**Kick-off: fuel cell weeding robot**

Our crews weed organic vegetables under contract, and hand hoeing is now our largest cost. We will build our own driverless weeder that runs on a fuel cell, straddles one crop row and takes out the weeds both in the row and beside it. We need 40 a year.

**The field**
- Rows are 500 mm apart, and the machine must clear the full 500 mm around its row.
- Plants stand at least 400 mm apart and are up to 100 mm across and 200 mm high. None may be touched.
- Ground slopes up to 20 %, with mud, rain and air up to 30 °C. Ridges and stones up to 20 mm must pass without a stop. Bigger ones must break nothing.
- On a side slope it must correct its line without its tools wandering into the crop.

**Performance**
- 1 km/h while weeding.
- A 24 V system with at least 150 W continuous for driving, tools and control.
- Ten hours on one filling.

**Handling**
- 30 kg, carried by two people.
- Parked, it must fit a van bay 1,250 mm long, 600 mm wide and 600 mm high.
- Our crews do field repairs with hand tools.

**Safety**
- Emergency stop to ISO 13850.
- It stops by itself when it hits something, is lifted or loses its radio link.
- Hands and feet are kept from the cutters.
- Fuel vapour must not reach anything that can spark.

**Money**
Aim for €15,000 per machine built, with no more than €20,000 of tooling in all.

**Making it**
Our workshop cuts, folds and welds sheet, turns and mills, and wires its own machines. Regular suppliers cover castings, forgings, extrusions, mouldings in plastic and rubber, printed parts, gears, springs, spinning, coating and circuit boards.

## Design

**A row with plants in it**

The hard part is the row itself. Two tools can stay beside it, but a third has to work between plants and get out of the way of each one. I put two string trimmers behind the wheels and one flail rotor under the belly. The trimmers' lines sweep 96 mm around spindles 327 mm apart, which is 519 mm overall. The flail's tips sweep 70 mm, so the circles overlap by 96 + 70 − 163.5 = 2.5 mm on each side. Lines of 90 mm would leave 3.5 mm uncut there.

The flail could slide sideways on a rail or swing on an arm. A rail lies open to mud, so I use a 200 mm arm on a sealed pivot. At 43° the rotor stands 136 mm aside and its guard 60 mm from the row's middle, so a 100 mm plant passes with 10 mm to spare. Over the row the arm clears the soil by about 247 mm, and by 220 close behind the guard.

I estimate the arm and head at 2.1 kg. Taken wholly at the rotor, that is 0.084 kg m². The drive's 3 N m peak gives 36 rad/s², so a dodge takes 2√(0.75/36) = 0.29 s, or 80 mm of travel at 1 km/h. Out, past the plant and back costs about 300 mm of travel. At 400 mm spacing the rotor therefore works some 100 mm in the row, and its tips reach 70 mm further at each end. The camera sits 122 mm ahead of the rotor and must recognise a plant just before it comes under the lens.

**What happens at a stone**

The flail's post hangs on a ball spline with 35 mm of float. The basket under the flails is a ramp, 30 mm high ahead and about 23 mm at the sides, so a 20 mm stone can lift the head even in a dodge. For bigger stones the post folds back on a pin. Two springs pull about 100 N each, 19.6 mm above that pin. That makes 3.9 N m, so the head gives way at about 18 N. A damper slows the return.

The trimmer arms trail. A rearward push at the foot, 344 mm below the pivot, lifts an arm of about 1.6 kg with less than 10 N: 15.7 × 208 / 344 = 9.5 even with all its weight at the ankle. A leading arm would dig in. The lift motor sits in the pivot drum and pushes through a dog that lets the arm float upward by 50°. Holding a raised arm with clinging soil takes about 4 N m, and the gearmotor is rated at 4.5.

**Wheels and steering**

Skid steering would scrub the soil, and front steering alone would yaw the body. The trimmers sit 617 mm behind the middle, so 3° of yaw moves them 32 mm toward the crop. All four wheels steer ±45°, which lets the machine crab sideways.

I allow 35 kg until it is weighed. A 20 % slope takes 67 N, rolling on soft soil 84 N and the tools about 20 N, 171 N in all. Four wheels at 6 N m on 130 mm radius give 185 N. If two wheels carry everything, each bears 172 N. Turning one on the spot takes about 0.8 × 172 × 0.04 = 5.5 N m, against a steering peak of 8. The worm gear then holds the angle without power.

The wheel gearmotor starts inside the rim, in a turned 6061 can, and its brake ends under a lid outside it. Two 6002 bearings carry the wheel, so the gearbox doesn't. One bent 5 mm aluminium plate joins axle and kingpin. With 500 N on the wheel and 100 N sideways at the ground it sees about 145 MPa, against a yield of 193. The four steering pivots and the flail's swing share one housing, 7075 kingpin and gear pair, so five alike are made per machine.

**Fuel and heat**

Ten hours at 217 W from the stack is 2.2 kWh. Hydrogen at 200 bar would need a cylinder of about 9 litres. Methanol at an assumed 23 % efficiency needs 2.2 litres, so I take methanol. Two rotation-moulded HDPE tanks hold 2.6 litres in the flanks between the wheels.

The 250 W stack leaves 250 × 0.92 − 46 = 184 W after conversion and its own pumps and fans. A 154 Wh battery covers peaks. At 217 W the stack sheds about 730 W of heat. Three fans draw 40 l/s through the cooler, which warms that air by some 15 K, and blow it out to the rear.

Two partitions with foam seals shut tanks, pumps and stack away from motors, relays and battery. Looms cross the bay in closed conduits, and a vapour sensor shuts the supply down.

**Frame and skin for forty a year**

A welded tube frame would need a jig and still need plates for every bearing. I use laser-cut 5052 sheet: a 2.5 mm floor, two decks 44 mm above it and two channel rails between. Milled ribs carry the trimmers. Steel would weigh three times as much in the same thickness.

The tooling limit decides the skin. Injection moulds for belts, skirts and leg covers would use it up several times over. Those parts are sintered in PA12, which needs no tool and lets me build in ribs and screw bosses. Only the two ASA hoods are vacuum formed. Flails, rims and motor lids are acetal, the trimmer arms 6063 tube and the shoes spun aluminium.

I buy motors, stack, cooling pack, battery, camera, computer, tyres, bearings, spline and damper. Seven identical driver boards serve the four corners, the flail and the trimmers, so one spare fits anywhere.

Wheel cables run down the hollow kingpins and the flail's cable through the spline. The trimmers' cables wrap round flats on the drums and take their slack from loops in the arms.

**Building and mending it**

Floor, pivots, rails, ribs and decks go together first, then drives, boards and supply, then the legs from below. The hub is pressed in against a tube on the nose bearing's inner ring before the second bearing goes in; otherwise the balls would take the force. The flail unit follows, then partitions, shell, tanks, trimmers and hoods. Each hood comes off with one screw. Steering motors lift out through the deck, the front ones once the power board or the computer is off, the rear ones once the air duct is off. The swing motor can't yet: the bosses for the trimmers' boards stand 5 mm into its way. A hex key holds a spindle while its tool is changed.

**Against the memo**

- 500 mm width: met on paper, but only on a straight run. The outer edges lie 519 mm apart on level soil, and 508 with the arms at their lowest. To leave no strip beside the flail, the lines must reach 163.5 − 70 = 93.5 mm on level soil, and about 2 more on a 20 mm ridge, where the arms spread; they reach 96. Longer ones would come too near the shoe, whose front corners they pass at about 2 mm. They turn at 6,560 rpm, so that their tips run as fast as those of 90 mm lines at 7,000, for about 7 % more power against the air. A line correction of more than 2.5 mm within the 647 mm between flail and trimmers opens a gap, so a wider overlap, with longer flails, a larger guard and a wider dodge, has to be worked out. Wear of the lines may open one too; to be tested.
- Plants: the guard clears them by 10 mm and the arm by about 20 mm in height. The trimmers' shoes also pass 10 mm from them, and 5 with the arms at their lowest. Steering and camera errors eat into these gaps; to be tested. The fairings inside the front wheels leave 12 mm a side with the wheels straight, but touch a 100 mm plant at about 8° of steering, so the controller holds line corrections in the row to 6°, which leaves about 3 mm.
- Weeds close to a plant stay, from about 70 mm before its centre to 95 mm behind. May these stay for the hoe?
- 20 mm stones: the ramp is high enough, but at its steep edge the post may fold before the head rises, and its switch then stops the machine; to be tested. If so, the ramp must be flatter or the springs stronger. Bigger ones: to be tested. In a full dodge the rear tyre blocks the fold after a few degrees, so the sensors must stop the drive. Whether the trip's switch, which acts at about 10°, still does so there has to be worked out.
- Line on side slopes: to be tested.
- Mud and rain: not shown; the hoods' seams need a spray test, and the floor's air filter one in mud.
- 1 km/h: met, 1.2 at the wheels' rated speed. 20 % slope: to be tested, with only 14 N in hand on paper at 35 kg, and about 7 with full tanks. Each kilogram added takes (67 + 84) / 35 = 4.3 N.
- 24 V and 150 W: met, 184 W.
- Ten hours: about 12 expected; to be tested. Cooling at 30 °C: to be tested.
- 30 kg: missed. The parts add up to about 34.5 kg, and full tanks add 2 kg. Trimmers, with their brackets of about 0.4 kg each, and battery must come off by hand for carrying, which saves 3.2 + 0.8 + 1.35 = 5.35 kg, and so must the bumper asked for below. The roughly 0.8 kg then left must cover the new fastenings, which have to bear the tools' knocks and yet open without a key; to be weighed. May the tanks be empty then?
- Van bay: met, 1,130 × 536 × 528 mm. The bumper may add 1,250 − 1,130 = 120 mm to the length.
- Hand-tool repairs: met for tools, hoods and the wheel and steering drives. Missed for the swing motor until those bosses are moved. Pressed bearings go back to the workshop, and so do the lift motors, which sit behind pressed bushes. The van carries both as ready-built spares.
- ISO 13850: two stop channels; to be tested. There is a button on each flank, as one on the right alone would be out of reach from the left.
- Self-stop: missed for collisions, and to be tested for lifting and loss of the radio link. There is no bumper, so a collision of the body shows only in wheel current and the shock sensor. A contact bumper must cover nose and front wheels, but pass over the 200 mm plants in the row. Its shape, switches and mounts have to be worked out; its weight eats into the slope's 7 N.
- Cutters: the flail's slots are 4 mm wide. ISO 13857 asks for 2 mm behind them, and the flails pass at about 8. Slots of 11 mm would stop hands and feet but not fingertips, and would need 100 mm. Whether weeds still get in through 4 mm is to be tested. Missed at the trimmers, whose line is open ahead of the shoe. Bars must close it, spaced by the same standard, and light, as the lift motors can bear only 4.5 − 4 = 0.5 N m more. Tall weeds may bend under them; whether enough are still cut is to be tested.
- Vapour: to be tested. The 5 mm foam strips are squeezed to 3.4 mm, but a hood formed 1 mm too wide would squeeze them by only 12 %. So the workshop measures the gaps with putty at the fitted hoods and, where one exceeds 4 mm, lays a strip half as thick again as the gap. The left tank's vent ends about 140 mm from the filter through which the relays' room draws air, so its hose must be led elsewhere.
- Cost: not costed, neither the machine nor the tooling; both need quotes before release. Sintered skins, flat sheet and the shared pivots and boards serve it.

Two smaller worries remain. The lift dog's slot has only 0.04 mm of room, so some will need fitting, and the driver boards' bridges may run too hot, so their temperature at 2.5 A must be calculated.

The bumper, the trimmers' bars, the new fastenings of trimmers and battery, the wider overlap and the trip's stop in a full dodge still have to be worked out. The bosses in the swing motor's way must be moved and the left tank's vent hose led elsewhere. The model below lacks all of this, and its release must wait for it.

design.py (build123d, millimetres) builds the pieces and their assembly, and ends with product, the parts list, where each made piece names the folder of its shop programs. Its other words: bodies: what moves as one, the first standing still; joins: how the copies of a body hold; joints: a tree, each at 0 in the pose drawn; stops: copies that meet at the end of a range; loops: pins that close a linkage; couples: gears, screws, belts and cables; rolls: how it runs on the floor; springs: their two ends; cables: drawn only; order: each copy with the way it comes from, and how far; show: about six seconds of the product at work; along: threaded on before the wire is fixed; yearly: how many are made in a year; spec: the ratings, loads, sizes and flows of such a product; drives: what moves each axis; tools: tool points with their payload. Part 1 of 5:

FILE: design.py
"""Fuel cell weeding robot: four steered and driven wheels, a dodging flail and two trailing string trimmers."""

import math
from collections import defaultdict
from functools import cache

from build123d import *

# x points to the tail, y to the robot's right, z up; the origin lies on the ground between the four wheels.

# ---- Axes
AXLE_X, TRACK_Y, TYRE_R = 218, 160, 130
STEER_RANGE, SWING_RANGE, LIFT_RANGE = 45, (-3, 44), (-13, 40)
FLOAT_RANGE, LIFT_LANDS = 50, -0.7  # how far the ground can lift a trimmer off its drive, and where it lands on level soil
SWING_X, FLAIL_REACH, FLAIL_FLOAT, DODGE = 170, 200, 35, 43  # a dodge takes the flail 136 aside, and its tips 66 clear of the row
TRIP_RANGE = 80  # how far a stone can fold the flail's post back
PIVOT, TOE = (410, 149, 347), 4  # the trimmer arms' pivot, and how far they trail outward
ARM_LENGTH, ARM_SLOPE = 330, 51

# ---- Body
HALF, BELT_LOW, BELT_TOP, HOOD_TOP, SHOULDER_R = 186, 293, 384, 477, 94
SKIN, HOOD_T, SEAM = 2.5, 2, 0.4
HOOD_SWELL = 0.12  # a formed hood strays by so much; its edge and its screw are drawn that far off their seats
LIP_TOP, LEDGE, BELT_END, HOOD_END = 397, 379, 58, 15
TAIL_LIP = HOOD_T + SEAM + 0.2  # how far the rear belt's lip stands in
NOSE_START = -268  # where the straight flank ends
NOSE_ROWS = [(BELT_LOW, -362, 78), (340, -378, 92), (BELT_TOP, -386, 100)]  # height, tip, corner radius
TAIL_DRAFT = 0.04  # at the rear hood's foot, so that it leaves its tool
TAIL_X, TAIL_CROWN, SCOOP_FLARE, SCOOP_ROOT = 370, 13, 8, 14
# height, outer corner radius, the scoop's half width, inner corner radius, the scoop's floor
TAIL_ROWS = [(376, 50, 71, 22, 338), (BELT_TOP, 50, 72, 22, 337), (LIP_TOP, 49, 73, 22, 334), (409, 48, 73, 22, 328), (420, 46, 74, 22, 317),
             (428, 44, 74, 22, 301), (434, 42, 74, 21, 279), (438, 41, 75, 21, 254), (443, 39, 75, 20, 230), (450, 36, 75, 19, 208),
             (458, 31, 76, 17, 190), (466, 25, 77, 13, 178), (471, 19, 78, 10, 168), (474.5, 13, 79, 7, 158), (476.5, 8, 80, 4, 147)]
HOOD_SCREW_Z, TAIL_SCREW_X, HOOD_SCREW_TILT = 391, 344.8, (5, 12)
INTAKE = ((198, 258), (-58, 58), 10)  # the dark slot across the scoop, where the cooling air comes in: x, y, corner radius
SADDLE_T = 3
GUTTER_HALF, GUTTER_LIP, GUTTER_FLOOR, GUTTER_T, GUTTER_END = 26, 3.2, 5.5, 1.5, 405  # under the saddle
SADDLE_EDGE = [(130, BELT_LOW), (66, BELT_TOP), (22, 483)]
WHEEL_ARCH = [(127, BELT_LOW - 1), (72, 222), (54, 125)]
FLANK = HALF + SEAM + SADDLE_T
POD_W, POD_LOW, POD_CORNER, POD_CREST, POD_R, POD_EDGE, POD_BACK = 99, 96, 14, 227, 365, 9, 174
BAY_HALF, BAY_BACK, POD_FOOT = 51, 122.5, 12
BAY_RELIEF, RELIEF_R = [(-57, 110), (34, 110), (-9, 168), (-57, 168)], 29  # the flail's post swings into this corner of the bay
TANK_W, TANK_T, TANK_EDGE, TANK_PORT, TANK_PORT_AT = 91, 2.5, 12, 25, (18, 152)
TANK_GAP, TANK_SIDE_GAP = 4, (POD_W - TANK_W) / 2 - SKIN  # room for the moulding's shrinkage, behind and above it and at its sides
PAD, PADS = (40, 12), {"Tank pad": (6, TANK_GAP), "Tank side pad": (2, TANK_SIDE_GAP)}  # foam in those gaps: free and fitted thickness
LUG_Y, LUG_T, SADDLE_LUG_X, BELT_LUG_X = 172, 4, 64, 100
NOSE_LUGS, TAIL_LUGS = [(-348, -30), (-348, 30)], [(356, -102), (356, 102)]
POD_SCREWS = [(12, 168), (31, 168)]
PILOT, CLEAR3, CLEAR4, CLEAR5, CLEAR6 = 3.2, 3.4, 4.5, 5.5, 6.6  # the pilot takes 3.9 thread-forming screws
CLINCH = {4: (5.4, 7.9), 5: (6.4, 8.7)}  # a clinch nut's hole and body
INSERT_D, INSERT_L, INSERT_AT = 5, 8, HOOD_T + 0.3  # the brass insert for each hood's screw
BOSS_Z, BOSS_FACE, BOSS_D, SENSOR_D = 352, -384, 56, 18
PANEL_X, PANEL_Z = 146.5, (314, 355)  # on the right flank, between saddle and hoops; a second stop button stands opposite
# what stands there, the electrics ahead of the saddle and the fuel behind it: x, z, its length behind the face and its thread
PANEL = {"Stop button": (-PANEL_X, PANEL_Z[1], 32, 22), "Key switch": (-PANEL_X, PANEL_Z[0], 32, 22), "Fill coupling": (PANEL_X, PANEL_Z[1], 20, 22),
         "Charge socket": (284, 366, 12, 12)}  # this one behind the rear hoop

# ---- Hoops. A row: the section's front edge, its rear edge and its thickness.
HOOP_W, HOOP_T, HOOP_Y, HOOP_CROWN, RING_W = 110, 33, 187, 3, 18
HOOP_FOOT = [((-HOOP_W / 2, HOOP_Y, z), (HOOP_W / 2, HOOP_Y, z), HOOP_T) for z in (BELT_LOW, 325, 357, 388)]
FRONT_HORN = HOOP_FOOT + [((-58, 186, 418), (51, 185, 424), 32), ((-67, 180, 446), (34, 174, 462), 31), ((-84, 164, 469), (2, 152, 494), 30),
                          ((-108, 138, 486), (-42, 122, 512), 31), ((-132, 110, 494), (-82, 88, 515), 33)]
FRONT_GRIP = [((-162, 48, 499), (-108, 39, 512), 33), ((-169, 0, 500), (-113, 0, 511), 33)]
REAR_HORN = HOOP_FOOT + [((-w / 2, y, z), (w / 2, y, z), HOOP_T) for w, y,
                         z in ((106, 181, 418), (98, 167, 443), (87, 148, 461), (75, 126, 472), (66, 102, 476))]
SPIGOT_W, SPIGOT_IN, REAR_SPIGOT_H, REAR_SPIGOT_UP = 32, 14, 7, 8.5
FRONT_SPIGOT_H, FRONT_SPIGOT_UP = 16, -3.5  # set low, because the grip falls away from the horn's line
HORN_SCREWS = [(x, z) for x in (-41, 41) for z in (316, 366)]
HORN_CHAMFER, WINDOW_HALF, WINDOW_TOP = 197, 30, 366

# ---- Legs: y runs outward from the steering axis
LEG_FACE, LEG_BACK, LEG_TOP, LEG_SHOULDER, CROWN_LOW, CROWN_IN = 75, 44, 288.5, 256, 264, -43
SHOULDER_CONE, SHOULDER_RUN = 200, 28
GUARD_OUT = [(40, 71), (92, 69), (127, 51), (146, 8), (145, -20), (137, -40)]  # radius, y
GUARD_IN = [(40, 68.5), (91.3, 66.6), (125.2, 49.2), (143.5, 7.5), (142.5, -19.5), (134.4, -40)]
GUARD_SIDE = [(-20, 77), (-20, 186), (-160, 220), (-160, 135), (-130, 80, 30)]
FAIRING_OUT, FAIRING_IN, FAIRING_T = -46, -98, 2
FAIRING_ROWS = [(52, -80, 148), (110, -94, 153), (165, -105, 150), (215, -116, 136), (255, -126, 112),
                (LEG_TOP, -134, 78)]  # height, nose, trailing edge
FAIRING_KEEL = [(-150, 56), (-50, 56, 40), (85, 106, 60), (170, 106), (170, 40), (-150, 40)]
STAY_SCREWS, FAIRING_SCREWS, FAIRING_LUG = [(-20, -35), (20, -35)], [(-18, -66), (18, -66)], 5
PLATE_T, STAY = 8, [(-30, -78, 12), (30, -78, 12), (30, -27, 4), (-30, -27, 4)]
COVER_SCREWS = [(-28, 205), (28, 205)]
TYRE_HALF, BEAD_D, BEAD_HALF, LUGS, LUG_H = 41, 101.6, 30, 16, 6

# ---- Trimmers
DRUM_D, DRUM_HALF, DRUM_FLAT, ANKLE_HALF = 56, 40, 20, 49
ARM_W, ARM_H, ARM_WALL, ARM_R = 80, 40, 1.5, 8
GROOVE_END, GROOVE_DEEP, GROOVE_BALL = 35, 0.6, 3
NECK_HALF, NECK_FRONT, NECK_BACK, NECK_LOW = 34, -28, 17, -43
ANKLE_BORE, ANKLE_DRAIN, ANKLE_DRAINS = 48, 6, [(0, -40), (0, 40)]
SHOE_R, SHOE_FLAT, SHOE_DROP, SHOE_ROLL, SHOE_DEEP, SHOE_T, SHOE_BACK, SHOE_FRONT = 104, 58, 10, 11, 21, 1.5, 10, -48
BRACKET_FRONT, BRACKET_LOW, BRACKET_TOP, CHEEK_IN, CHEEK_OUT = -112, -28, 11, DRUM_HALF + 2.2, 47.5
PLUG_L, PLUG_THREAD, PLUG_SCREWS, PLUG_WINDOW = 28, 14, [(x, y) for x in (-12, 12) for y in (-31, 31)], (7, 25, 11)
ARM_TOP_SCREW = [(PLUG_L / 2, 0)]
ARM_LOW_SCREWS = [(ARM_LENGTH - 2 * DRUM_FLAT - PLUG_L / 2, y) for y in (-24, 24)]
DRUM_BORE, BULKHEAD, LIFT_PILOT, LIFT_PCD = 34, (-32.5, -29), 19, 26
LEAD_SLOT_Y, LEAD_SLOT_W, LEAD_SLOTS = 18, 12, {55: 14, 115: 19}  # the cables' way round the drum: each flat's angle and floor
SWITCH_D, SWITCH_L, SWITCH_GAP = 8, 30, 1  # the proximity switches, M8 x 1
DROP_MARK = (110, 12, 3)  # the hollow in the drum that comes before its switch when the arm hangs: angle, diameter, depth
CAP_D, CAP_T = 54, 3
JOURNAL, JOURNAL_END, CAP_PCD, CAP_POCKET, CAP_ROOM = 30, 33, 43, 8, (24, 10)
DOG, DOG_R, DOG_SLOT, DOG_GIVE = (22, 10, 7.5), 2.5, (14, 6), 10  # the dog on the lift's shaft, and the degrees that its buffers give
BUFFER_D, BUFFER_L, BUFFER_HOLE, BUFFERS = 5, 10, 4.8, [(7.5, -7.5), (-7.5, 7.5)]
POST_X, POST_POCKET, POST_FLOOR, WEB_X, WEB_R, LEAD_HOLE, LEAD_HOLE_Z = -86, 78, 5, -37, 8.5, 16, -11
RIB_Y, RIB_BOLTS = 20, (POST_X - 16, POST_X + 16)
BRACKET_SCREWS = [(x, y) for x in RIB_BOLTS for y in (-RIB_Y, RIB_Y)]

# ---- Frame
FLOOR_TOP, FLOOR_T, FLOOR_PLAY, EAR_R = 296, 2.5, 3, 33.5
FLOOR_LOW = FLOOR_TOP - FLOOR_T
DECK_LOW, DECK_T, DECK_EDGE, DECK_LIP, DECK_LIP_HALF, DECK_BEND = 340, 2.5, 36, 20, 100, 2.5
DECK_TOP = DECK_LOW + DECK_T
FRONT_SHELF, REAR_SHELF = 140, (80, 34)  # how far each deck reaches in; the rear shelf's half width
WING_END, WING_Y, TAB_END, TAB_Y = 84, (94, 151), 291, (108, 170)  # the decks' wings lie on the rails, the rear deck's tabs on the ribs
RAIL_HALF, RAIL_Y, RAIL_H, RAIL_FLANGE, RAIL_NUT, RAIL_NUTS = 184, 121, DECK_LOW - FLOOR_TOP, 22, 13.5, (-174, -100, 100, 174)
RIB_T, RIB_X, RIB_TOP_SCREWS, RIB_LOW_SCREWS = 12, (-155, BRACKET_FRONT - 6, -62), (-148, -128), (-148, POST_X)
SENSOR_SEAT, KEY_HOLE = 12, 9
JOURNAL_FIT, SEAT_FIT = 0.01, 0.02  # interference of the ball bearings: m5 on turning shafts (half as much on 8 mm), N7 in housings
KINGPIN_PLAY = 0.01  # g6: a kingpin only rocks, so it slides into its bearings by hand and its nut clamps them
GROMMETS = {"Spindle grommet": (4, 5.5, 9), "Kingpin grommet": (4.5, 12, 8), "Swing grommet": (8, 12, 8), "Bracket grommet": (11, 16, 8),
            "Arm grommet": (11, 16, DECK_T), "Lid grommet": (4.5, 8, 2.5), "Hose grommet": (6, 10, FLOOR_T), "Cable grommet": (4, 7, 2),
            "Air grommet": (13, 18, 2), "Conduit grommet": (19.8, 25, 2)}  # bore, hole, wall

# ---- Fuel bay: two partitions shut everything that holds methanol off from the motors, relays and boards
PARTITION_X, PARTITION_T, PARTITION_RIM, PARTITION_SCREWS_Y = 79.5, 2, 8, (-145, -60, 60, 145)
PARTITION_RIB_Y, PARTITION_RIB_Z = 127, 375
FILLER_NOOK = (171, 153)  # the rear partition steps back round the filler
SEAL_FREE, SEAL_GAP, PLUG_SUNK = 5, 3.4, 0.3  # the foam strips' thickness and their gap; how far a foam block is drawn into its rail
SEAL_SUNK = SEAL_FREE - SEAL_GAP
CONDUIT_D, CONDUIT_BORE, CONDUIT_HALF, CONDUIT_Y, CONDUIT_Z = 20, 17, 88, 108, 405  # the looms cross the bay in two closed tubes
AIR_HOSE, AIR_Y, HOSE_Z = 13, 82, 421  # 10 bore
BAY_LEADS, BAY_LEAD_Z, SNIFFER_AT = range(-48, 49, 12), 440, (-80, 315)  # the converter's leads into the bay, and the vapour sensor
WALL_BOARDS, WALL_BOSS, WALL_PILOT = {"left trimmer": (-53, 376), "right trimmer": (53, 376)}, 8, 2.3  # on the rear partition: y, z
DRAIN_D, DRAINS = 8, [(23, -40), (23, 40)]

# ---- Cooling: a closed way from the scoop, down through the pack in the tail and out to the rear
PACK_X, PACK_W, PACK_L, PACK_H, PACK_SPLIT, CORE_HALF, FAN, FAN_H = 295, 66, 184, 78, -36, 80, 61, 38
LOUVRE_H, OUTLET, VANE_T, VANE_PITCH, VANE_LEAN = 12, (60, 180, 26), 1.2, 9, 35
PACK_TOP = FLOOR_TOP + LOUVRE_H + PACK_H
DUCT_T, DUCT_HALF, DUCT_SCREWS, DUCT_SPIGOT = 1.5, 91.5, [(19, -86), (19, 86)], 4
TUNNEL_Y, TUNNEL_Z = (-DUCT_HALF, -38.5), (408.5, 433.5)  # it carries the hoses, and draws air through the fuel bay
DUCT_SIDE = [(190, PACK_TOP), (326, PACK_TOP), (326, 407), (290, 426), (230, TUNNEL_Z[1]), (190, TUNNEL_Z[1])]
GRILLE_RIM, GRILLE_T, GRILLE_BARS, GRILLE_PITCH = 7, 3, 12, 9

# ---- Swivel: one size for the four steering axes and the flail's swing
SWIVEL_SPIGOT, SWIVEL_FLANGE, SWIVEL_PCD, SWIVEL_LOW, SWIVEL_LIP = 46, 64, 56, 289, 6
B6004, B6002, B608 = (20, 27, 42, 12), (15, 20.4, 32, 9), (8, 12.5, 22, 7)  # bore, inner ring, outside, width
KINGPIN_BORE, KINGPIN_FLANGE, KINGPIN_PCD, KINGPIN_LAND, KINGPIN_TOP = 12, 48, 36, 25, 367
CARRIER_TOP, CARRIER_T, CARRIER_Y, CARRIER_W, CARRIER_BEND = 274, 5, 47, 84, 8
FLANGE_TOP, LEAD_W, LEAD_TOP = 286, 8, 283
MODULE, GEAR_TEETH, PINION_TEETH, BACKLASH = 1.5, 42, 20, 0.1
GEAR_LOW, GEAR_TOP, PINION_TOP, GEAR_HOLE, GEAR_PCD = 351, 359, 368, 9, 42
MESH = MODULE * (GEAR_TEETH + PINION_TEETH) / 2
KEY_W, KEY_SUNK, KEY_Z = 4, 2.5, (344, 356)
GEARBOX, GEARBOX_PILOT, GEARBOX_GLAND, MOTOR_D = ((-20, 20), (-41, 13)), 14, (0, -24), 32
GEARBOX_SCREWS, PLATE_SCREWS = [(x, y) for x in (-14, 14) for y in (6, -34)], [(x, y) for x in (-27.5, 27.5) for y in (-34, 4)]
MOTOR_LINES = {"Steering gearmotor": ((0, -41), (0, -93)), "Swing gearmotor": ((-20, -22), (-82, -22))}  # each motor's axis, from its gearbox
MOTOR_PLATE_HALF, MOTOR_PLATE_T = 32.5, 3
SHAFT_KEYWAY = (3, 5.4)  # for the gearmotors' 8 mm shafts: width, and reach from the axis

# ---- Wheel drive, along its axle from the tyre's middle, outward positive
CAN_D, CAN_FLANGE, CAN_PCD, CAN_BORE, CAN_NOSE, CAN_NOSE_D, MOTOR_FACE, MOTOR_PCD = 58, 78, 68, 53, -35, 50, 1, 42
CAN_MOUTH, LID_D, LID_BORE, LID_END, LID_LEAD = CARRIER_Y + 4, 52, 46, 72, 65
LID_GROOVE, LID_FLAT = (50.6, 47, 49), (13, 25.2)  # for an O-ring 50 x 1.5; the grommet's spot face and how far it lies from the axis
HUB_BEARINGS, HUB_END, HUB_FLANGE, HUB_FLANGE_D, HUB_PCD, HUB_LAND = (-13, -28), -1.4, (-48, -40), 74, 60, 20
PLUG_SEAT = 2  # the depth of the hub's seat for a blanking plug, which shuts its bore and keyway
RIM_WEB, RIM_FLANGE, RIM_WALL, WHEEL_SLEEVE, SLEEVE_COLLAR = 3, 122, 3, 8, 1

# ---- Spindle: one size for the flail and both trimmers, from its mounting face
SPINDLE_D, SPINDLE_FLANGE, SPINDLE_FLANGE_T, SPINDLE_TOP, STATOR_D, STATOR_Z = 43, 66, 4, 36, 38, (8, 30)
SPINDLE_BEARINGS, SPINDLE_TIP, SPINDLE_LEAD, SPINDLE_NECK, SHAFT_SOCKET = (-2, 32), -15, (-15, 0), 17, (4, 4.1, 4.5)
SPINDLE_SCREWS = [(x, y) for x in (-16, 16) for y in (-23.5, 23.5)]
WINDINGS = {"Flail": (4000, 0.1, 0.125), "Trimmer": (7000, 0.06, 0.07)}  # rpm, rated N m, and N m at the driver's 2.5 A; trimmers are held to 6560
TOOL_BORE, GLIDE_SEAT, GLIDE_THREAD = 8.2, 14, 7  # a tool clears the journal and seats on the bearing; a glide cup screws in beneath it
STACK_Z, WINDING_D, WINDING_ROOM, ROTOR_SEAT, ROTOR_COLLAR = (13, 25), 34, 1, 12, 14  # the laminations stand on a shoulder, the end turns free
STRING_HEAD_LOW, STRING_Z, GLIDE_DEEP = -23, -16, 20

# ---- Flail; its head's heights count from the spindle's mounting face
FLAIL_ARM_IN, SWING_BUFFER, SWING_BUFFER_AT = 62, (16, 32), 80
# The trip, from the post's axis: x toward the kingpin, and z
TRIP_AT, TRIP_PIN, TRIP_SHOULDER, TRIP_BUSH, TRIP_SWITCH_AT, TRIP_BUFFER_X = (30, 238), 8, 65, 10, (50, 221), -17
ROCKER_TOP, ROCKER_T, ROCKER_BEND, ROCKER_IN, HEEL = 265, 3, 4, 53, (8, 30)
PEG_D, PEG_R, PEG_LEAN, ANCHOR_AT = 6, 22.5, 30, (176, 256)
SPRING_WIRE, SPRING_D, SPRING_COILS, SPRING_FREE, SPRING_Y = 2.5, 16, 38, 119, 17
DAMPER_D, DAMPER_ROD, DAMPER_STROKE, DAMPER_OUT = 15, 6, 40, 170  # a 6/15 damper between the springs, and its eyes' distance when drawn out
DAMPER_EYE, DAMPER_GUIDE, DAMPER_SPARE = (13, 10, 16), 12, 3  # an eye: across, wide, and its reach to the shoulder
POST_D, POST_WALL, POST_LOW, POST_FLANGE_T, POST_DRAIN = 48, 2, 47, 6, (5, 90.5)
SPLINE_D, SPLINE_BORE, SPLINE_NUT, SPLINE_COLLAR = 16, 11, (31, 50), (22, 6)  # a size 16 ball spline
GUIDE_D, GUIDE_H, GUIDE_PCD, GUIDE_POCKET, GUIDE_SPIGOT = 42, 40, 30, (33, 20), (20, ROCKER_T)
FLAIL_PCD, FLAIL_TIP, FLAIL_W, FLAIL_T = 48, 70, 16, 4
FLAIL_HUB_Z, FLAIL_SEAT, FLAIL_CUP, FLAIL_BOSS, FLAIL_FOLD = (-19, -9, -1), -24, (69, 74), 12, 127
COWL_R, COWL_PLATE, COWL_EAVE, COWL_LOW, COWL_PCD = (38.5, 60, 76), 3, -14, -16.5, 88  # the guard over it
VISOR_R, VISOR_AHEAD, BASKET_PCD, BASKET_SEAT = 83, 10, 160, -19
BASKET_RAMP, BASKET_T = [(39.5, -36), (73, -30.5), (93, COWL_LOW)], 5  # and the basket under it: radius and height of its sole
SLOTS, SLOT_W, BAR_W = 17, 4, 4.3  # too narrow for fingertips; the bars keep the slots clear of the screw boss on the middle line

# ---- Where the supply and the electronics stand
DRIVER_SIZE, POWER_SIZE, BOARD_T, BOARD_R, BOARD_RISE, BOARD_EDGE = (76, 56), (124, 80), 1.6, 3, 10, 4.5
DRIVER_AT = {"front left": (-125, -122), "front right": (-125, 122), "rear left": (125, -122), "rear right": (125, 122), "flail": (132, -65)}
DRIVERS = [*DRIVER_AT, *WALL_BOARDS]
POWER_AT, POWER_OVERHANG = (-204, -30), 17.5  # the board reaches past its front screws
STACK_AT, STACK_CELLS, STACK_FEET, MOUNT_H = (21, 0), 15, [(x, y) for x in (-38, 38) for y in (-AIR_Y, AIR_Y)], 15
# middle, tapped holes underneath; the battery's lie between the fairings
UNITS = {"Battery": ((-303, 0), [(x, y) for x in (-22, 22) for y in (-36, 36)]), "Mixer": ((-51, 66), [(0, -20), (0, 20)]),
         "Circulation pump": ((-52, -66), [(0, -16), (0, 16)]), "Dosing pump": ((-52, 0), [(0, -22), (0, 22)]),
         "Converter": ((-108, 0), [(-11, -50), (11, 50)]), "Computer": ((-197, 42), [(-43, 0), (43, 0)]),
         "Cooler": ((PACK_X, 0), [(x, y) for x in (-27, 27) for y in (-86, 86)])}
SEATS = {"Computer": DECK_TOP, "Cooler": FLOOR_TOP + LOUVRE_H}  # the others stand on the floor
FEET = {"Fuel cell stack": STACK_FEET, **{unit: feet for unit, (_, feet) in UNITS.items()}}
BLOWER_AT, BLOWER_SCREWS, BLOWER_FLANGE_T = (-298, 103), [(-24, 29), (24, 29)], 3  # over a fairing, so it is screwed from above
FILTER_AT, FILTER = (-220, 0), (80, 116)  # the front room breathes through it, and the stack's blower with it
CAMERA_AT, CAMERA_HOLE, CAMERA_SCREWS, CAMERA_FLANGE_T = (-152, 0), 40, [(0, -27), (0, 27)], 3
TANK_VENTS = [(62.5, 135), (-62.5, -135)]  # where the tanks breathe through the floor
DRIVER_SOCKETS = {"bus": (0, 21), "brushless": (-13, -22), "brushed": (17, -22)}
POWER_SOCKETS = {**{name: (-22 + 20 * (k % 4), 32 - 13 * (k // 4)) for k, name in enumerate([*DRIVERS, "computer"])},
                 "battery": (-51, -27), "converter": (-27, -34), "stop": (-52.5, 27), "key": (-39, 27), "enable": (-51, 18.5), "run": (-55, 10),
                 "left stop": (10, -33)}
# push-in hose fittings on each unit's top: x, y, height
PORTS = {"Fuel cell stack": [(-25, -AIR_Y, 112), (25, AIR_Y, 112)], "Mixer": [(x, y, 92) for x in (-11, 11) for y in (-22, -2)],
         "Circulation pump": [(-2, y, 54) for y in (-12, 12)], "Dosing pump": [(4, y, 46) for y in (-24, -8, 8, 24)],
         "Cooler": [(-12, y, PACK_H + 7) for y in (-28, -20)], "Condenser": [(-12, y, PACK_H + 7) for y in (-60, -50)]}
# the air's elbows: x, y, height, and the way along x that the spigot points
ELBOW_L, ELBOWS = 16, {"Fuel cell stack": [(-25, AIR_Y, 110, -1), (25, -AIR_Y, 110, 1)], "Condenser": [(4, -73, PACK_H + 10, -1)]}
BLOWER_PORT = (20, 0, 66)
BUNG_PORTS = {"feed": (7, 0), "fill": (-3.5, -6), "vent": (-3.5, 6)}


# ======== Drawing aids
LOW = (Align.CENTER, Align.CENTER, Align.MIN)
CUT, KEEP = Mode.SUBTRACT, Mode.INTERSECT


def block(x, y, z, mode=Mode.ADD):
    """A box between pairs of coordinates."""
    with Locations((sum(x) / 2, sum(y) / 2, sum(z) / 2)):
        Box(*(abs(b - a) for a, b in (x, y, z)), mode=mode)


def rod(d, start, end, mode=Mode.ADD):
    """A cylinder from point to point."""
    way = Vector(end) - Vector(start)
    with Locations(Plane(start, z_dir=way)):
        Cylinder(d / 2, way.length, align=LOW, mode=mode)


def pins(d, spots, z0, z1, mode=Mode.ADD):
    """Upright cylinders, or holes, at the spots."""
    with Locations(*[(x, y, min(z0, z1)) for x, y in spots]):
        Cylinder(d / 2, abs(z1 - z0), align=LOW, mode=mode)


def circle_of(d, count=4, start=45, centre=(0, 0)):
    turns = [math.radians(start + 360 * k / count) for k in range(count)]
    return [(centre[0] + d / 2 * math.cos(a), centre[1] + d / 2 * math.sin(a)) for a in turns]


def outline(corners, plane=Plane.XY):
    """The face inside corners (u, v) or (u, v, radius)."""
    spots, bends = [Vector(c[0], c[1]) for c in corners], []
    for k, (corner, here) in enumerate(zip(corners, spots)):
        a, b = (spots[k - 1] - here).normalized(), (spots[(k + 1) % len(spots)] - here).normalized()
        r, half = corner[2] if len(corner) > 2 else 0, math.acos(max(-1, a.dot(b))) / 2
        run = r / math.tan(half)
        bends.append((here + a * run, here + (a + b).normalized() * (r / math.sin(half) - r), here + b * run) if r else (here,))
    edges = []
    for bend, after in zip(bends, bends[1:] + bends[:1]):
        edges += [Edge.make_three_point_arc(*bend)] if len(bend) > 1 else []
        edges += [Edge.make_line(bend[-1], after[0])] if (bend[-1] - after[0]).length > 1e-6 else []
    return plane * Face(Wire(edges))


def inset(corners, by):
    """The corners of an anticlockwise outline, moved inward."""
    spots, out = [Vector(c[0], c[1]) for c in corners], []
    for k, (corner, here) in enumerate(zip(corners, spots)):
        a, b = (here - spots[k - 1]).normalized(), (spots[(k + 1) % len(spots)] - here).normalized()
        spot = here + Vector(-a.Y - b.Y, a.X + b.X) * (by / (1 + a.dot(b)))
        out.append((spot.X, spot.Y, corner[2] - math.copysign(by, a.cross(b).Z) if len(corner) > 2 else 0))
    return out


def chamfered(steps):
    """The half section (radius, z) of a turned piece from its corners (diameter, z) or (diameter, z, chamfer); a negative chamfer is a radius."""
    spots, out = [Vector(s[0] / 2, s[1]) for s in steps], []
    for k, (step, here) in enumerate(zip(steps, spots)):
        near = (spots[k - 1], spots[(k + 1) % len(spots)])
        edge = step[2] if len(step) > 2 else 0
        out += [(*tuple(here + (n - here).normalized() * edge)[:2], 0) for n in near] if edge > 0 else [(here.X, here.Y, -edge)]
    return out


def turned(steps):
    return outline(chamfered(steps), Plane.XZ)


def level(z):
    return Plane.XY.offset(z)


def lofted(faces, ruled=False):
    return Solid.make_loft([f.outer_wire() for f in faces], ruled)


def rectangle(x, y, r=0):
    return outline([(x[0], y[0], r), (x[1], y[0], r), (x[1], y[1], r), (x[0], y[1], r)])


def ring(inside, outside, z0, z1, edge=0):
    """The half section of a plain ring."""
    return turned([(inside, z0, edge), (outside, z0, edge), (outside, z1, edge), (inside, z1, edge)])


# ======== Body shell
def nose_plan(z, tip, corner, by=0, end=-BELT_END):
    """The nose from above: straight flanks, two corners and a crowned front."""
    reach, flat = NOSE_START - tip, HALF - corner
    crown = (reach ** 2 + flat ** 2 - corner ** 2) / (2 * (reach - corner))
    lean = math.asin(flat / (crown - corner))
    on_corner = lambda a, side: (NOSE_START - (corner - by) * math.cos(a), side * (flat + (corner - by) * math.sin(a)), z)
    edges = [Edge.make_three_point_arc(on_corner(lean, 1), (tip + by, 0, z), on_corner(lean, -1)),
             Edge.make_line((end, by - HALF, z), (end, HALF - by, z))]
    for side in (-1, 1):
        edges += [Edge.make_three_point_arc(*(on_corner(a, side) for a in (lean, 1, math.pi / 2))),
                  Edge.make_line(on_corner(math.pi / 2, side), (end, side * (HALF - by), z))]
    return Face(Wire(edges))


def shoulder(z):
    """How far the hood has drawn in from the belt at this height."""
    rise = z - (HOOD_TOP - SHOULDER_R)
    return SHOULDER_R - math.sqrt(SHOULDER_R ** 2 - rise ** 2) if rise > 0 else rise / 20


def even(rows, count, apart):
    """Rows at even steps on smooth curves through the given ones; apart gives the distance between two rows."""
    steps = [apart(a, b) for a, b in zip(rows, rows[1:])]
    rates = [[(v - u) / h for u, v in zip(a, b)] for a, b, h in zip(rows, rows[1:], steps)]
    slopes = [rates[0], *([2 * p * q / (p + q) if p * q > 0 else 0 for p, q in zip(a, b)] for a, b in zip(rates, rates[1:])), rates[-1]]
    out = []
    for i in range(count):
        s, k = i * sum(steps) / (count - 1), 0
        while k < len(steps) - 1 and s > steps[k]:
            s, k = s - steps[k], k + 1
        t, h = s / steps[k], steps[k]
        out.append([(1 - t) ** 2 * ((1 + 2 * t) * a + t * h * p) + t * t * ((3 - 2 * t) * b + (t - 1) * h * q) for a, b, p,
                    q in zip(rows[k], rows[k + 1], slopes[k], slopes[k + 1])])
    return out


def tail_sizes(row):
    z, outer, scoop, inner, floor = row
    return [z, HALF - shoulder(z), TAIL_X - 0.92 * shoulder(z) - TAIL_DRAFT * (min(z, LIP_TOP) - BELT_TOP), scoop, floor, outer, inner]


def tail_corners(half, tail, scoop, floor, outer, inner, end, root=SCOOP_ROOT):
    """The tail from above: two shoulders with the recess between them."""
    side = [(floor, scoop - SCOOP_FLARE, root), (tail, scoop + SCOOP_FLARE, inner), (tail, half, outer), (end, half)]
    return [(c[0], -c[1], *c[2:]) for c in side[::-1]] + [(floor + TAIL_CROWN, 0, 200)] + side


def tail_plan(z, row, by=0, end=BELT_END):
    return outline(inset(tail_corners(*tail_sizes(row)[1:], end - by), by), level(z))


@cache
def nose_loaf(by, end):
    with BuildPart() as loaf:
        extrude(nose_plan(LEDGE, *NOSE_ROWS[-1][1:], by, end), HOOD_TOP - by - LEDGE, dir=(0, 0, 1))
        fillet([e for e in loaf.edges().group_by(Axis.Z)[-1] if e.center().X < end - 1], SHOULDER_R - by)
    return loaf.part


@cache
def tail_loaf(wall, end):
    """The rear hood's outer body or, with a wall, the room inside it."""
    apart = lambda a, b: math.hypot(b[0] - a[0], shoulder(b[0]) - shoulder(a[0]), (b[4] - a[4]) / 3)
    rows, faces = [tail_sizes(r) for r in even(TAIL_ROWS, 24, apart)], []
    for k, (z, half, tail, scoop, floor, outer, inner) in enumerate(rows):
        a, b = rows[max(k - 1, 0)], rows[min(k + 1, len(rows) - 1)]
        lean, (rise, *runs) = 2 * SCOOP_FLARE / (tail - floor), (v - u for u, v in zip(a[:5], b))
        runs[2] -= lean * (runs[1] + runs[3]) / 2
        side, back, wide, deep = (wall * math.tan(math.atan2(rise, abs(run)) / 2) for run in runs)
        faces.append(outline(tail_corners(half - side, tail - back, scoop + wide * math.hypot(1, lean) - lean * (back + deep) / 2, floor - deep,
                                          outer - side, inner - wide, end, SCOOP_ROOT + wide), level(z - wall)))
    return lofted(faces)


def cross_section(by, x):
    """The body's section between the hoops, grown by so much."""
    return outline([(-HALF - by, BELT_LOW - 20), (HALF + by, BELT_LOW - 20), (HALF + by, HOOD_TOP + by, SHOULDER_R + by),
                    (-HALF - by, HOOD_TOP + by, SHOULDER_R + by)], Plane.YZ.offset(x))


NOSE_SCREW = Pos(NOSE_ROWS[-1][1] + shoulder(HOOD_SCREW_Z), 0, HOOD_SCREW_Z) * Rot(0, HOOD_SCREW_TILT[0] - 90, 0)
TAIL_SCREW = Pos(TAIL_SCREW_X, 0, HOOD_SCREW_Z) * Rot(0, 90 - HOOD_SCREW_TILT[1], 0)


def under(screw, deep):
    return (screw * Pos(0, 0, -deep)).position


def make_front_hood():
    """It lies on the belt, round its lip; its open end slides in between saddle and gutter."""
    with BuildPart() as hood:
        add(nose_loaf(0, -HOOD_END))
        add(nose_loaf(HOOD_T, 0), mode=CUT)
        split(bisect_by=level(BELT_TOP + HOOD_SWELL))
        rod(CLEAR4, under(NOSE_SCREW, -1), under(NOSE_SCREW, 5), CUT)
    return hood.part


def intake(by=0):
    """The intake from above, grown by so much."""
    (x0, x1), (y0, y1), r = INTAKE
    return Pos(0, 0, LIP_TOP) * rectangle((x0 - by, x1 + by), (y0 - by, y1 + by), r + by)


def make_rear_hood():
    with BuildPart() as hood:
        add(tail_loaf(0, HOOD_END))
        add(tail_loaf(HOOD_T, 0), mode=CUT)
        split(bisect_by=level(BELT_TOP + HOOD_SWELL))
        rod(CLEAR4, under(TAIL_SCREW, -1), under(TAIL_SCREW, 5), CUT)
        extrude(intake(), HOOD_TOP - LIP_TOP, dir=(0, 0, 1), mode=CUT)
    return hood.part


def panel_sides(piece):
    """A stop button stands on each flank, all else on the right only."""
    return (1, -1) if piece == "Stop button" else (1,)


def belt_fittings(way, lugs, screw):
    """Windows for the steering gears, holes for hoop, switches and filler, lugs on the floor and a boss for the hood's insert"""
    x = way * AXLE_X
    block((x - WINDOW_HALF, x + WINDOW_HALF), (-HALF - 1, HALF + 1), (BELT_LOW - 1, WINDOW_TOP), CUT)
    for piece, (along, z, _, d) in PANEL.items():
        for side in panel_sides(piece) if way * along > 0 else ():
            rod(d + 0.3, (along, side * (HALF + 1), z), (along, side * (HALF - SKIN - 1), z), CUT)
    for dx, z in HORN_SCREWS:
        rod(CLEAR4, (x + dx, -HALF - 1, z), (x + dx, HALF + 1, z), CUT)
    for side in (-1, 1):
        block((way * BELT_LUG_X - 10, way * BELT_LUG_X + 10), (side * (LUG_Y - 7), side * (HALF - 1)), (FLOOR_TOP, FLOOR_TOP + LUG_T))
        pins(CLEAR4, [(way * BELT_LUG_X, side * LUG_Y)], FLOOR_TOP, FLOOR_TOP + LUG_T, CUT)
    for lug in lugs:
        block((lug[0] - way * 6, lug[0] + way * 13), (lug[1] - 6, lug[1] + 6), (FLOOR_TOP, FLOOR_TOP + 14))
    pins(PILOT, lugs, FLOOR_TOP, FLOOR_TOP + 14, CUT)
    rod(2 * INSERT_D, under(screw, INSERT_AT), under(screw, INSERT_AT + INSERT_L + 2))
    rod(INSERT_D, under(screw, 0), under(screw, INSERT_AT + INSERT_L + 2), CUT)  # as the hot insert leaves it


def make_front_belt():
    top, lip = NOSE_ROWS[-1][1:], [(BELT_TOP, HOOD_T + SEAM), (LIP_TOP, HOOD_T + SEAM + shoulder(LIP_TOP))]
    with BuildPart() as room:
        loft([nose_plan(*row, SKIN, 0) for row in NOSE_ROWS])
        split(bisect_by=level(LEDGE), keep=Keep.BOTTOM)
        for x, y in NOSE_LUGS:  # a gusset carries each lug up the leaning wall
            extrude(outline([(x - 40, FLOOR_TOP), (x, FLOOR_TOP), (x, FLOOR_TOP + 14), (x - 40, FLOOR_TOP + 54)], Plane.XZ.offset(-y)), 6,
                    both=True, mode=CUT)
    with BuildPart() as belt:
        loft([nose_plan(*row) for row in NOSE_ROWS])
        loft([nose_plan(z, *top, by) for z, by in lip])
        rod(BOSS_D, (BOSS_FACE, 0, BOSS_Z), (BOSS_FACE + 12, 0, BOSS_Z))
        add(room.part, mode=CUT)
        loft([nose_plan(z, *top, by + SKIN, 0) for z, by in ((LEDGE - 1, lip[0][1]), lip[1])], mode=CUT)
        rod(32, (BOSS_FACE + 1, 0, BOSS_Z), (BOSS_FACE + SENSOR_SEAT, 0, BOSS_Z))
        rod(BOSS_D + 0.4, (BOSS_FACE, 0, BOSS_Z), (BOSS_FACE - 5, 0, BOSS_Z), CUT)
        rod(SENSOR_D + 0.4, (BOSS_FACE, 0, BOSS_Z), (BOSS_FACE + SENSOR_SEAT, 0, BOSS_Z), CUT)
        belt_fittings(-1, NOSE_LUGS, NOSE_SCREW)
    return belt.part


def trimmer_frame(side):
    """On the arm's pivot, x trailing."""
    return Pos(PIVOT[0], side * PIVOT[1], PIVOT[2]) * Rot(0, 0, side * TOE)


def make_rear_belt():
    foot, lip = TAIL_ROWS[1], TAIL_LIP
    with BuildPart() as belt:
        extrude(tail_plan(BELT_LOW, foot), BELT_TOP - BELT_LOW)
        loft([tail_plan(row[0], row, lip) for row in TAIL_ROWS[1:3]])
        extrude(tail_plan(BELT_LOW, foot, SKIN, 0), LEDGE - BELT_LOW, mode=CUT)
        loft([tail_plan(z, row, lip + SKIN, 0) for z, row in ((LEDGE - 1, foot), (LIP_TOP, TAIL_ROWS[2]))], mode=CUT)
        for side in (-1, 1):
            with Locations(trimmer_frame(side)):
                block((BRACKET_FRONT - 1, 0), (-side * (CHEEK_OUT + 0.6), side * 60), (BRACKET_LOW - 0.6, BRACKET_TOP + 0.6), CUT)
        belt_fittings(1, TAIL_LUGS, TAIL_SCREW)
    return belt.part


def waisted(edge, y):
    """The face between an arc through three points (x, z) and its mirror image."""
    arcs = [[(side * x, y, z) for x, z in edge] for side in (-1, 1)]
    return Face(Wire([*(Edge.make_three_point_arc(*a) for a in arcs), *(Edge.make_line(arcs[0][k], arcs[1][k]) for k in (0, 2))]))


def pod_window(by, y, low=POD_LOW):
    x, r = POD_W / 2 + by, POD_CORNER + by
    return outline([(-x, low - by, r), (x, low - by, r), (x, BELT_TOP + by, r), (-x, BELT_TOP + by, r)], Plane.XZ.offset(-y))


def make_saddle():
    with BuildPart() as gutter:  # it catches the rain that creeps past the hoods' ends, and drops it over the pods
        extrude(cross_section(-GUTTER_LIP, 0), GUTTER_HALF, both=True)
        extrude(cross_section(0, 0), GUTTER_HALF - GUTTER_T, both=True, mode=CUT)
        extrude(cross_section(-GUTTER_FLOOR, 0), GUTTER_HALF, both=True)
        extrude(cross_section(SEAM + 1, 0), 2, both=True)
        extrude(cross_section(-GUTTER_FLOOR - GUTTER_T, 0), GUTTER_HALF, both=True, mode=CUT)
        split(bisect_by=level(GUTTER_END))
    with BuildPart() as saddle:
        extrude(cross_section(SEAM + SADDLE_T, 0), 140, both=True)
        extrude(cross_section(SEAM, 0), 140, both=True, mode=CUT)
        extrude(waisted(SADDLE_EDGE, 0), 200, both=True, mode=KEEP)
        extrude(pod_window(BAY_HALF - POD_W / 2, 0), 200, both=True, mode=CUT)
        add(gutter.part)
        for way in (-1, 1):  # ribs that guide the tank and carry the lugs
            for side in (-1, 1):
                block((way * BAY_HALF, way * (BAY_HALF + 4)), (side * (LUG_Y - 7), side * (HALF + 1)), (FLOOR_TOP, BELT_TOP - POD_CORNER))
                block((way * BAY_HALF, way * (SADDLE_LUG_X + 7)), (side * (LUG_Y - 7), side * (LUG_Y + 6)), (FLOOR_TOP, FLOOR_TOP + LUG_T))
                pins(CLEAR4, [(way * SADDLE_LUG_X, side * LUG_Y)], FLOOR_TOP, FLOOR_TOP + LUG_T, CUT)
    return saddle.part


def bay_relief(by):
    """The room in which the flail's post ends its swing, grown by so much."""
    corners = inset(BAY_RELIEF, -by)
    corners[2] = (*corners[2][:2], RELIEF_R + by)
    return outline(corners)


def make_skirt():
    wall, top = BAY_HALF + SKIN, WHEEL_ARCH[0][1]
    bosses = [(way * x, LUG_Y) for way in (-1, 1) for x in (SADDLE_LUG_X, BELT_LUG_X)]
    with BuildPart() as bay:
        block((-BAY_HALF, BAY_HALF), (BAY_BACK, FLANK + 1), (POD_LOW, BELT_LOW))
        extrude(bay_relief(SKIN), top, dir=(0, 0, 1), mode=CUT)
    with BuildPart() as skirt:
        extrude(waisted(WHEEL_ARCH, FLANK), SADDLE_T, dir=(0, -1, 0))
        block((-wall, wall), (BAY_BACK - SKIN, FLANK - 1), (POD_LOW + POD_CORNER, top))  # the tank's bay
        block((-wall, wall), (BAY_BACK - SKIN, LUG_Y + 4), (POD_LOW - 3, top))
        block((-BELT_LUG_X - 6, BELT_LUG_X + 6), (LUG_Y - 6, FLANK - 1), (top - 3, top))
        pins(10, bosses, FLOOR_LOW - 14, FLOOR_LOW)
        add(bay.part, mode=CUT)
        extrude(bay_relief(0), top - 3, dir=(0, 0, 1), mode=CUT)
        pins(PILOT, bosses, FLOOR_LOW - 14, FLOOR_LOW, CUT)
        pins(CLEAR4, POD_SCREWS, POD_LOW - 3, POD_LOW, CUT)
    return skirt.part


def bulge(window, by):
    """The window's prism as far as the pod's outer face, less so much."""
    with BuildPart() as body:
        with Locations((0, POD_CREST - POD_R, (POD_LOW + BELT_TOP) / 2)):
            Sphere(POD_R - by)
        extrude(window, 120, dir=(0, 1, 0), mode=KEEP)
    return body.part


def pod_body(by, back):
    with BuildPart() as body:
        add(bulge(pod_window(-by, back), by))
        fillet(body.faces().filter_by(GeomType.SPHERE)[0].edges(), POD_EDGE - by)
    return body.part


def make_pod():
    with BuildPart() as pod:
        add(pod_body(0, POD_BACK))
        add(pod_body(SKIN, POD_BACK - 1), mode=CUT)
        (x0, y), (x1, _) = POD_SCREWS
        block((-36, 36), (POD_BACK, HALF), (POD_LOW, POD_LOW + POD_FOOT))  # the tank stands on this foot
        block((x0 - 7, x1 + 5), (y - 8, POD_BACK), (POD_LOW, POD_LOW + POD_FOOT))
        block((-HOOD_END + 2, HOOD_END - 2), (HALF - 4, HALF - 0.5), (BELT_TOP - 1, BELT_TOP + 8))  # tongue behind the saddle
        pins(PILOT, POD_SCREWS, POD_LOW, POD_LOW + POD_FOOT, CUT)
    return pod.part


TANK_LOW, TANK_TOP, TANK_BACK = POD_LOW + POD_FOOT, BELT_TOP - SKIN - TANK_GAP, RAIL_Y + TANK_GAP
TANK_STEP_Y, TANK_STEP_Z = BAY_RELIEF[-1][1] + SKIN + TANK_GAP, WHEEL_ARCH[0][1] + TANK_GAP


@cache
def tank_body(by):
    x, low, top, r = TANK_W / 2 - by, TANK_LOW + by, TANK_TOP - by, TANK_EDGE + 1 - by
    with BuildPart() as step:
        extrude(bay_relief(SKIN + TANK_GAP + by), TANK_STEP_Z + by, dir=(0, 0, 1))
        fillet(step.edges().group_by(Axis.Z)[-1], TANK_GAP + by)
    with BuildPart() as body:
        add(bulge(outline([(-x, low, r), (x, low, r), (x, top, r), (-x, top, r)], Plane.XZ.offset(-TANK_BACK - by)), SKIN + 0.4 + by))
        fillet([*body.faces().filter_by(GeomType.SPHERE)[0].edges(), *body.faces().sort_by(Axis.Y)[0].edges()], TANK_EDGE - 4 - by)
        add(step.part, mode=CUT)
        fillet(new_edges(step.part, combined=body.part).filter_by(lambda e: step.part.distance_to(e.center()) < 0.01), TANK_GAP - by)
    return body.part


def make_tank():
    """It stands behind a pod, and holds 1.3 litres of methanol under an air space."""
    with BuildPart() as tank:
        add(tank_body(0))
        add(tank_body(TANK_T), mode=CUT)
        pins(TANK_PORT, [TANK_PORT_AT], TANK_TOP - 10, TANK_TOP, CUT)
    return tank.part


# ======== Hoops, drawn over x = 0
def hoop_planes(rows):
    """A plane square to the hoop for each row."""
    middles, planes = [(Vector(r[0]) + Vector(r[1])) / 2 for r in rows], []
    for k, row in enumerate(rows):
        across = (Vector(row[1]) - Vector(row[0])).normalized()
        along = middles[min(k + 1, len(rows) - 1)] - middles[max(k - 1, 0)]
        planes.append(Plane(middles[k], across, along - across * along.dot(across)))
    return planes

def oval(row, plane, by=0):
    """Two crowned faces and two round edges."""
    a, b = (Vector(row[1]) - Vector(row[0])).length / 2 - by, row[2] / 2 - by
    r = b - HOOP_CROWN
    big = ((a - r) ** 2 + b ** 2 - r ** 2) / (2 * HOOP_CROWN)
    x, y = (a - r) * big / (big - r), r * (big - b) / (big - r)
    spots = [(x, -y), (a, 0), (x, y), (0, b), (-x, y), (-a, 0), (-x, -y), (0, -b), (x, -y)]
    return plane * Face(Wire([Edge.make_three_point_arc(*spots[k:k + 3]) for k in (0, 2, 4, 6)]))


FRONT_END = hoop_planes(FRONT_HORN)[-1]
REAR_END = Plane((0, *REAR_HORN[-1][0][1:]), (1, 0, 0), (0, -1, 0))


def spigot(end, play=0):
    """The tongue that a horn sends through its ring into the grip."""
    h, up = (FRONT_SPIGOT_H, FRONT_SPIGOT_UP) if end is FRONT_END else (REAR_SPIGOT_H, REAR_SPIGOT_UP)
    x, y, r = SPIGOT_W / 2 + play, h / 2 + play, 3 + play
    return outline([(-x, up - y, r), (x, up - y, r), (x, up + y, r), (-x, up + y, r)], end)


@cache
def horn(front):
    rows, end = (FRONT_HORN, FRONT_END) if front else (REAR_HORN, REAR_END)
    rows = [(r[:3], r[3:6], r[6]) for r in even([(*f, *r, t) for f, r, t in rows], 15, lambda a, b: math.dist(a[:6], b[:6]))]
    planes = hoop_planes(rows)[:-1] + [end]
    with BuildPart() as part:
        loft([oval(r, p) for r, p in zip(rows, planes)])
        loft([oval(r, p, SKIN) for r, p in zip(rows[:-1], [planes[0].offset(14), *planes[1:]])], mode=CUT)
        for x, z in HORN_SCREWS:
            rod(9, (x, HALF - 1, z), (x, HOOP_Y + 13, z))
            rod(PILOT, (x, HALF - 1, z), (x, HOOP_Y + 11, z), CUT)
        extrude(outline([(0, BELT_LOW - 1), (HALF, BELT_LOW - 1), (HALF, LEDGE), (HALF + 0.8, LEDGE), (HALF + 0.8, HOOD_TOP + 0.8, SHOULDER_R + 0.8),
                         (0, HOOD_TOP + 0.8)], Plane.YZ), 200, both=True, mode=CUT)
        extrude(outline([(HORN_CHAMFER - 1, BELT_LOW - 1.4), (HORN_CHAMFER + 10, BELT_LOW - 1.4), (HORN_CHAMFER + 10, BELT_LOW + 14)], Plane.YZ), 60,
                both=True, mode=CUT)
        pins(2 * EAR_R + 1.6, [(0, TRACK_Y)], BELT_LOW, BELT_LOW + 16, CUT)
        extrude(spigot(end).moved(Pos(end.z_dir * -3)), 3 + RING_W + SPIGOT_IN, dir=end.z_dir)
    return part.part


def make_right_horn():
    return horn(True)


def make_left_horn():
    return mirror(horn(True), Plane.XZ)


def make_rear_horn():
    return horn(False)


def make_front_ring():
    with BuildPart() as lens:
        extrude(oval(FRONT_HORN[-1], Plane.XY), RING_W, dir=(0, 0, 1))
        extrude(FRONT_END.to_local_coords(spigot(FRONT_END, 0.2)), RING_W, dir=(0, 0, 1), mode=CUT)
    return lens.part


def make_front_grip():
    start, half = FRONT_END.offset(RING_W), [FRONT_HORN[-1], *FRONT_GRIP]
    flip = lambda v: Vector(v.X, -v.Y, v.Z)
    planes = [start, hoop_planes(half)[1], Plane(hoop_planes(half)[2].origin, hoop_planes(half)[2].x_dir, (0, -1, 0))]
    opposite = lambda p: Plane(flip(p.origin), flip(p.x_dir), -flip(p.z_dir))
    planes += [opposite(p) for p in planes[1::-1]]
    rows = half + half[1::-1]
    mouth = Plane(start.from_local_coords((0, FRONT_SPIGOT_UP, SPIGOT_IN)), start.x_dir, start.z_dir)  # the hollow begins at the socket's end
    with BuildPart() as grip:
        loft([oval(r, p) for r, p in zip(rows, planes)])
        loft([oval(r, p, 7) for r, p in zip(rows, [mouth, *planes[1:-1], opposite(mouth)])], mode=CUT)
        socket = Solid.extrude(spigot(FRONT_END, 0.2), FRONT_END.z_dir * (RING_W + SPIGOT_IN + 2))
        add([socket, socket.mirror(Plane.XZ)], mode=CUT)
    return grip.part


def rear_bar(length):
    """A length of the rear handle, about y = 0; the hood slides under it."""
    with BuildPart() as bar:
        extrude(oval(REAR_HORN[-1], REAR_END.offset(REAR_END.origin.Y)), length / 2, both=True)
        split(bisect_by=level(HOOD_TOP + 0.8))
        extrude(spigot(REAR_END.offset(REAR_END.origin.Y), 0.2), length, both=True, mode=CUT)
    return bar.part


def make_rear_ring():
    return rear_bar(RING_W)


def make_rear_grip():
    return rear_bar(2 * (REAR_END.origin.Y - RING_W))


# ======== Leg covers, drawn on the steering axis with y outward
def leg_body(by):
    x, face, top = HOOP_W / 2 - by, LEG_FACE - by, LEG_TOP - by
    cone, slant = SHOULDER_CONE - 1.3 * by, SHOULDER_RUN / (LEG_TOP - LEG_SHOULDER)
    with BuildPart() as body:
        extrude(outline([(-x, TYRE_R - x, x), (x, TYRE_R - x, x), (x, top), (-x, top)], Plane.XZ.offset(-face)), face - LEG_BACK + by, dir=(0, -1, 0))
        fillet([e for e in body.faces().sort_by(Axis.Y)[-1].edges() if e.center().Z < top - 1], 5 - by)
        block((-x, x), (CROWN_IN - by, LEG_BACK + 1), (CROWN_LOW - by, top))
        with Locations((0, LEG_FACE - SHOULDER_CONE, LEG_SHOULDER - 200)):
            Cone(cone + 200 * slant, cone - 40 * slant, 240, align=LOW, mode=KEEP)
    return body.part


@cache
def leg_cover():
    curves = [Edge.make_spline([Vector(-r, y, TYRE_R) for r, y in line]) for line in (GUARD_OUT, GUARD_IN)]
    section = Face(Wire([*curves, *(Edge.make_line(curves[0] @ t, curves[1] @ t) for t in (0, 1))]))
    axle = Axis((0, 0, TYRE_R), (0, 1, 0))
    with BuildPart() as cover:
        revolve(section.rotate(axle, -80), axle, 160)
        extrude(outline(GUARD_SIDE, Plane.XZ), 100, both=True, mode=KEEP)
        add(leg_body(0))
        add(leg_body(SKIN), mode=CUT)
        extrude(outline([(-30, CROWN_IN - 1), (30, CROWN_IN - 1), (30, 26, 26), (-30, 26, 26)], level(LEG_TOP)), -4, mode=CUT)
        for x, z in COVER_SCREWS:  # ribs that lie on the carrier
            block((x - 2, x + 2), (CARRIER_Y + CARRIER_T, LEG_FACE - 1), (z - 35, z + 35))
            rod(10, (x, CARRIER_Y + CARRIER_T, z), (x, LEG_FACE - 1, z))
            rod(PILOT, (x, CARRIER_Y + CARRIER_T, z), (x, LEG_FACE - 8, z), CUT)
    return cover.part


def make_right_leg_cover():
    return leg_cover()


def make_left_leg_cover():
    return mirror(leg_cover(), Plane.YZ)


def fairing_plan(z, nose, trail, by=0):
    corners = [(nose, FAIRING_IN, 27), (trail - 68, FAIRING_IN, 80), (trail - 3, FAIRING_OUT - 16, 10), (trail, FAIRING_OUT, 5),
               (nose, FAIRING_OUT, 22)]
    return outline(inset(corners, by), level(z))


@cache
def fairing():
    with BuildPart() as room:
        loft([fairing_plan(*row, FAIRING_T) for row in FAIRING_ROWS])
        split(bisect_by=level(LEG_TOP - 4), keep=Keep.BOTTOM)
        block((-34, 34), (FAIRING_OUT, -82), (CARRIER_TOP - FAIRING_LUG, LEG_TOP), CUT)  # a socket for the stay
    with BuildPart() as part:
        loft([fairing_plan(*row) for row in FAIRING_ROWS])
        add(room.part, mode=CUT)
        extrude(outline(FAIRING_KEEL, Plane.XZ), 120, both=True, mode=CUT)
        rod(118, (0, FAIRING_OUT + 1, TYRE_R), (0, FAIRING_OUT - 8, TYRE_R), CUT)  # room for the hub cap
        extrude(outline(inset(STAY, -0.5), level(CARRIER_TOP)), PLATE_T + 0.5, dir=(0, 0, 1), mode=CUT)
        pins(CLEAR5, FAIRING_SCREWS, CARRIER_TOP - FAIRING_LUG, CARRIER_TOP, CUT)
    return part.part


def make_right_fairing():
    return fairing()


def make_left_fairing():
    return mirror(fairing(), Plane.YZ)


def make_tyre():
    """Drawn on z, with staggered tractor lugs. Its beads are a little smaller than the rim."""
    crown, bead = TYRE_R - LUG_H, 0.975 * BEAD_D / 2
    side = [(bead, BEAD_HALF), (62, BEAD_HALF), (80, TYRE_HALF - 2, 30), (crown, TYRE_HALF - 2, 26)]
    lugs = []
    for way in (1, -1):
        with BuildPart() as lug:
            revolve(outline([(96, -4 * way), (TYRE_R, -4 * way), (TYRE_R, way * TYRE_HALF, 24), (96, way * TYRE_HALF)], Plane.XZ), Axis.Z)
            extrude(outline([(8, -5 * way), (19, -5 * way), (44, way * (TYRE_HALF + 2)), (30, way * (TYRE_HALF + 2))], Plane.YZ.offset(80)), 60,
                    dir=(1, 0, 0), mode=KEEP)
        lugs += [lug.part.transformed((0, 0, 360 * (k + way / 4) / LUGS)) for k in range(LUGS)]
    with BuildPart() as tyre:
        revolve(outline([(c[0], -c[1], *c[2:]) for c in side] + side[::-1], Plane.XZ), Axis.Z)
        add(lugs)
    return tyre.part


# ======== Trimmer arm, ankle and shoe
TUBE_LENGTH = ARM_LENGTH - 2 * DRUM_FLAT


def arm_section(by, x):
    y, z, r = ARM_W / 2 - by, ARM_H / 2 - by, ARM_R - by
    return outline([(-y, -z, r), (y, -z, r), (y, z, r), (-y, z, r)], Plane.YZ.offset(x))


def make_trimmer_arm():
    """Drawn along x from its upper end."""
    groove = [(x, 0, ARM_H / 2 + GROOVE_BALL / 2 - GROOVE_DEEP) for x in (GROOVE_END, TUBE_LENGTH - GROOVE_END)]
    with BuildPart() as arm:
        extrude(arm_section(0, 0), TUBE_LENGTH)
        extrude(arm_section(ARM_WALL, 0), TUBE_LENGTH, mode=CUT)
        rod(GROOVE_BALL, *groove, CUT)
        with Locations(*groove):
            Sphere(GROOVE_BALL / 2, rotation=(0, 90, 0), mode=CUT)
        pins(CLEAR5, ARM_TOP_SCREW, -ARM_H / 2, 0, CUT)
        pins(CLEAR4, ARM_LOW_SCREWS, -ARM_H / 2, 0, CUT)
    return arm.part
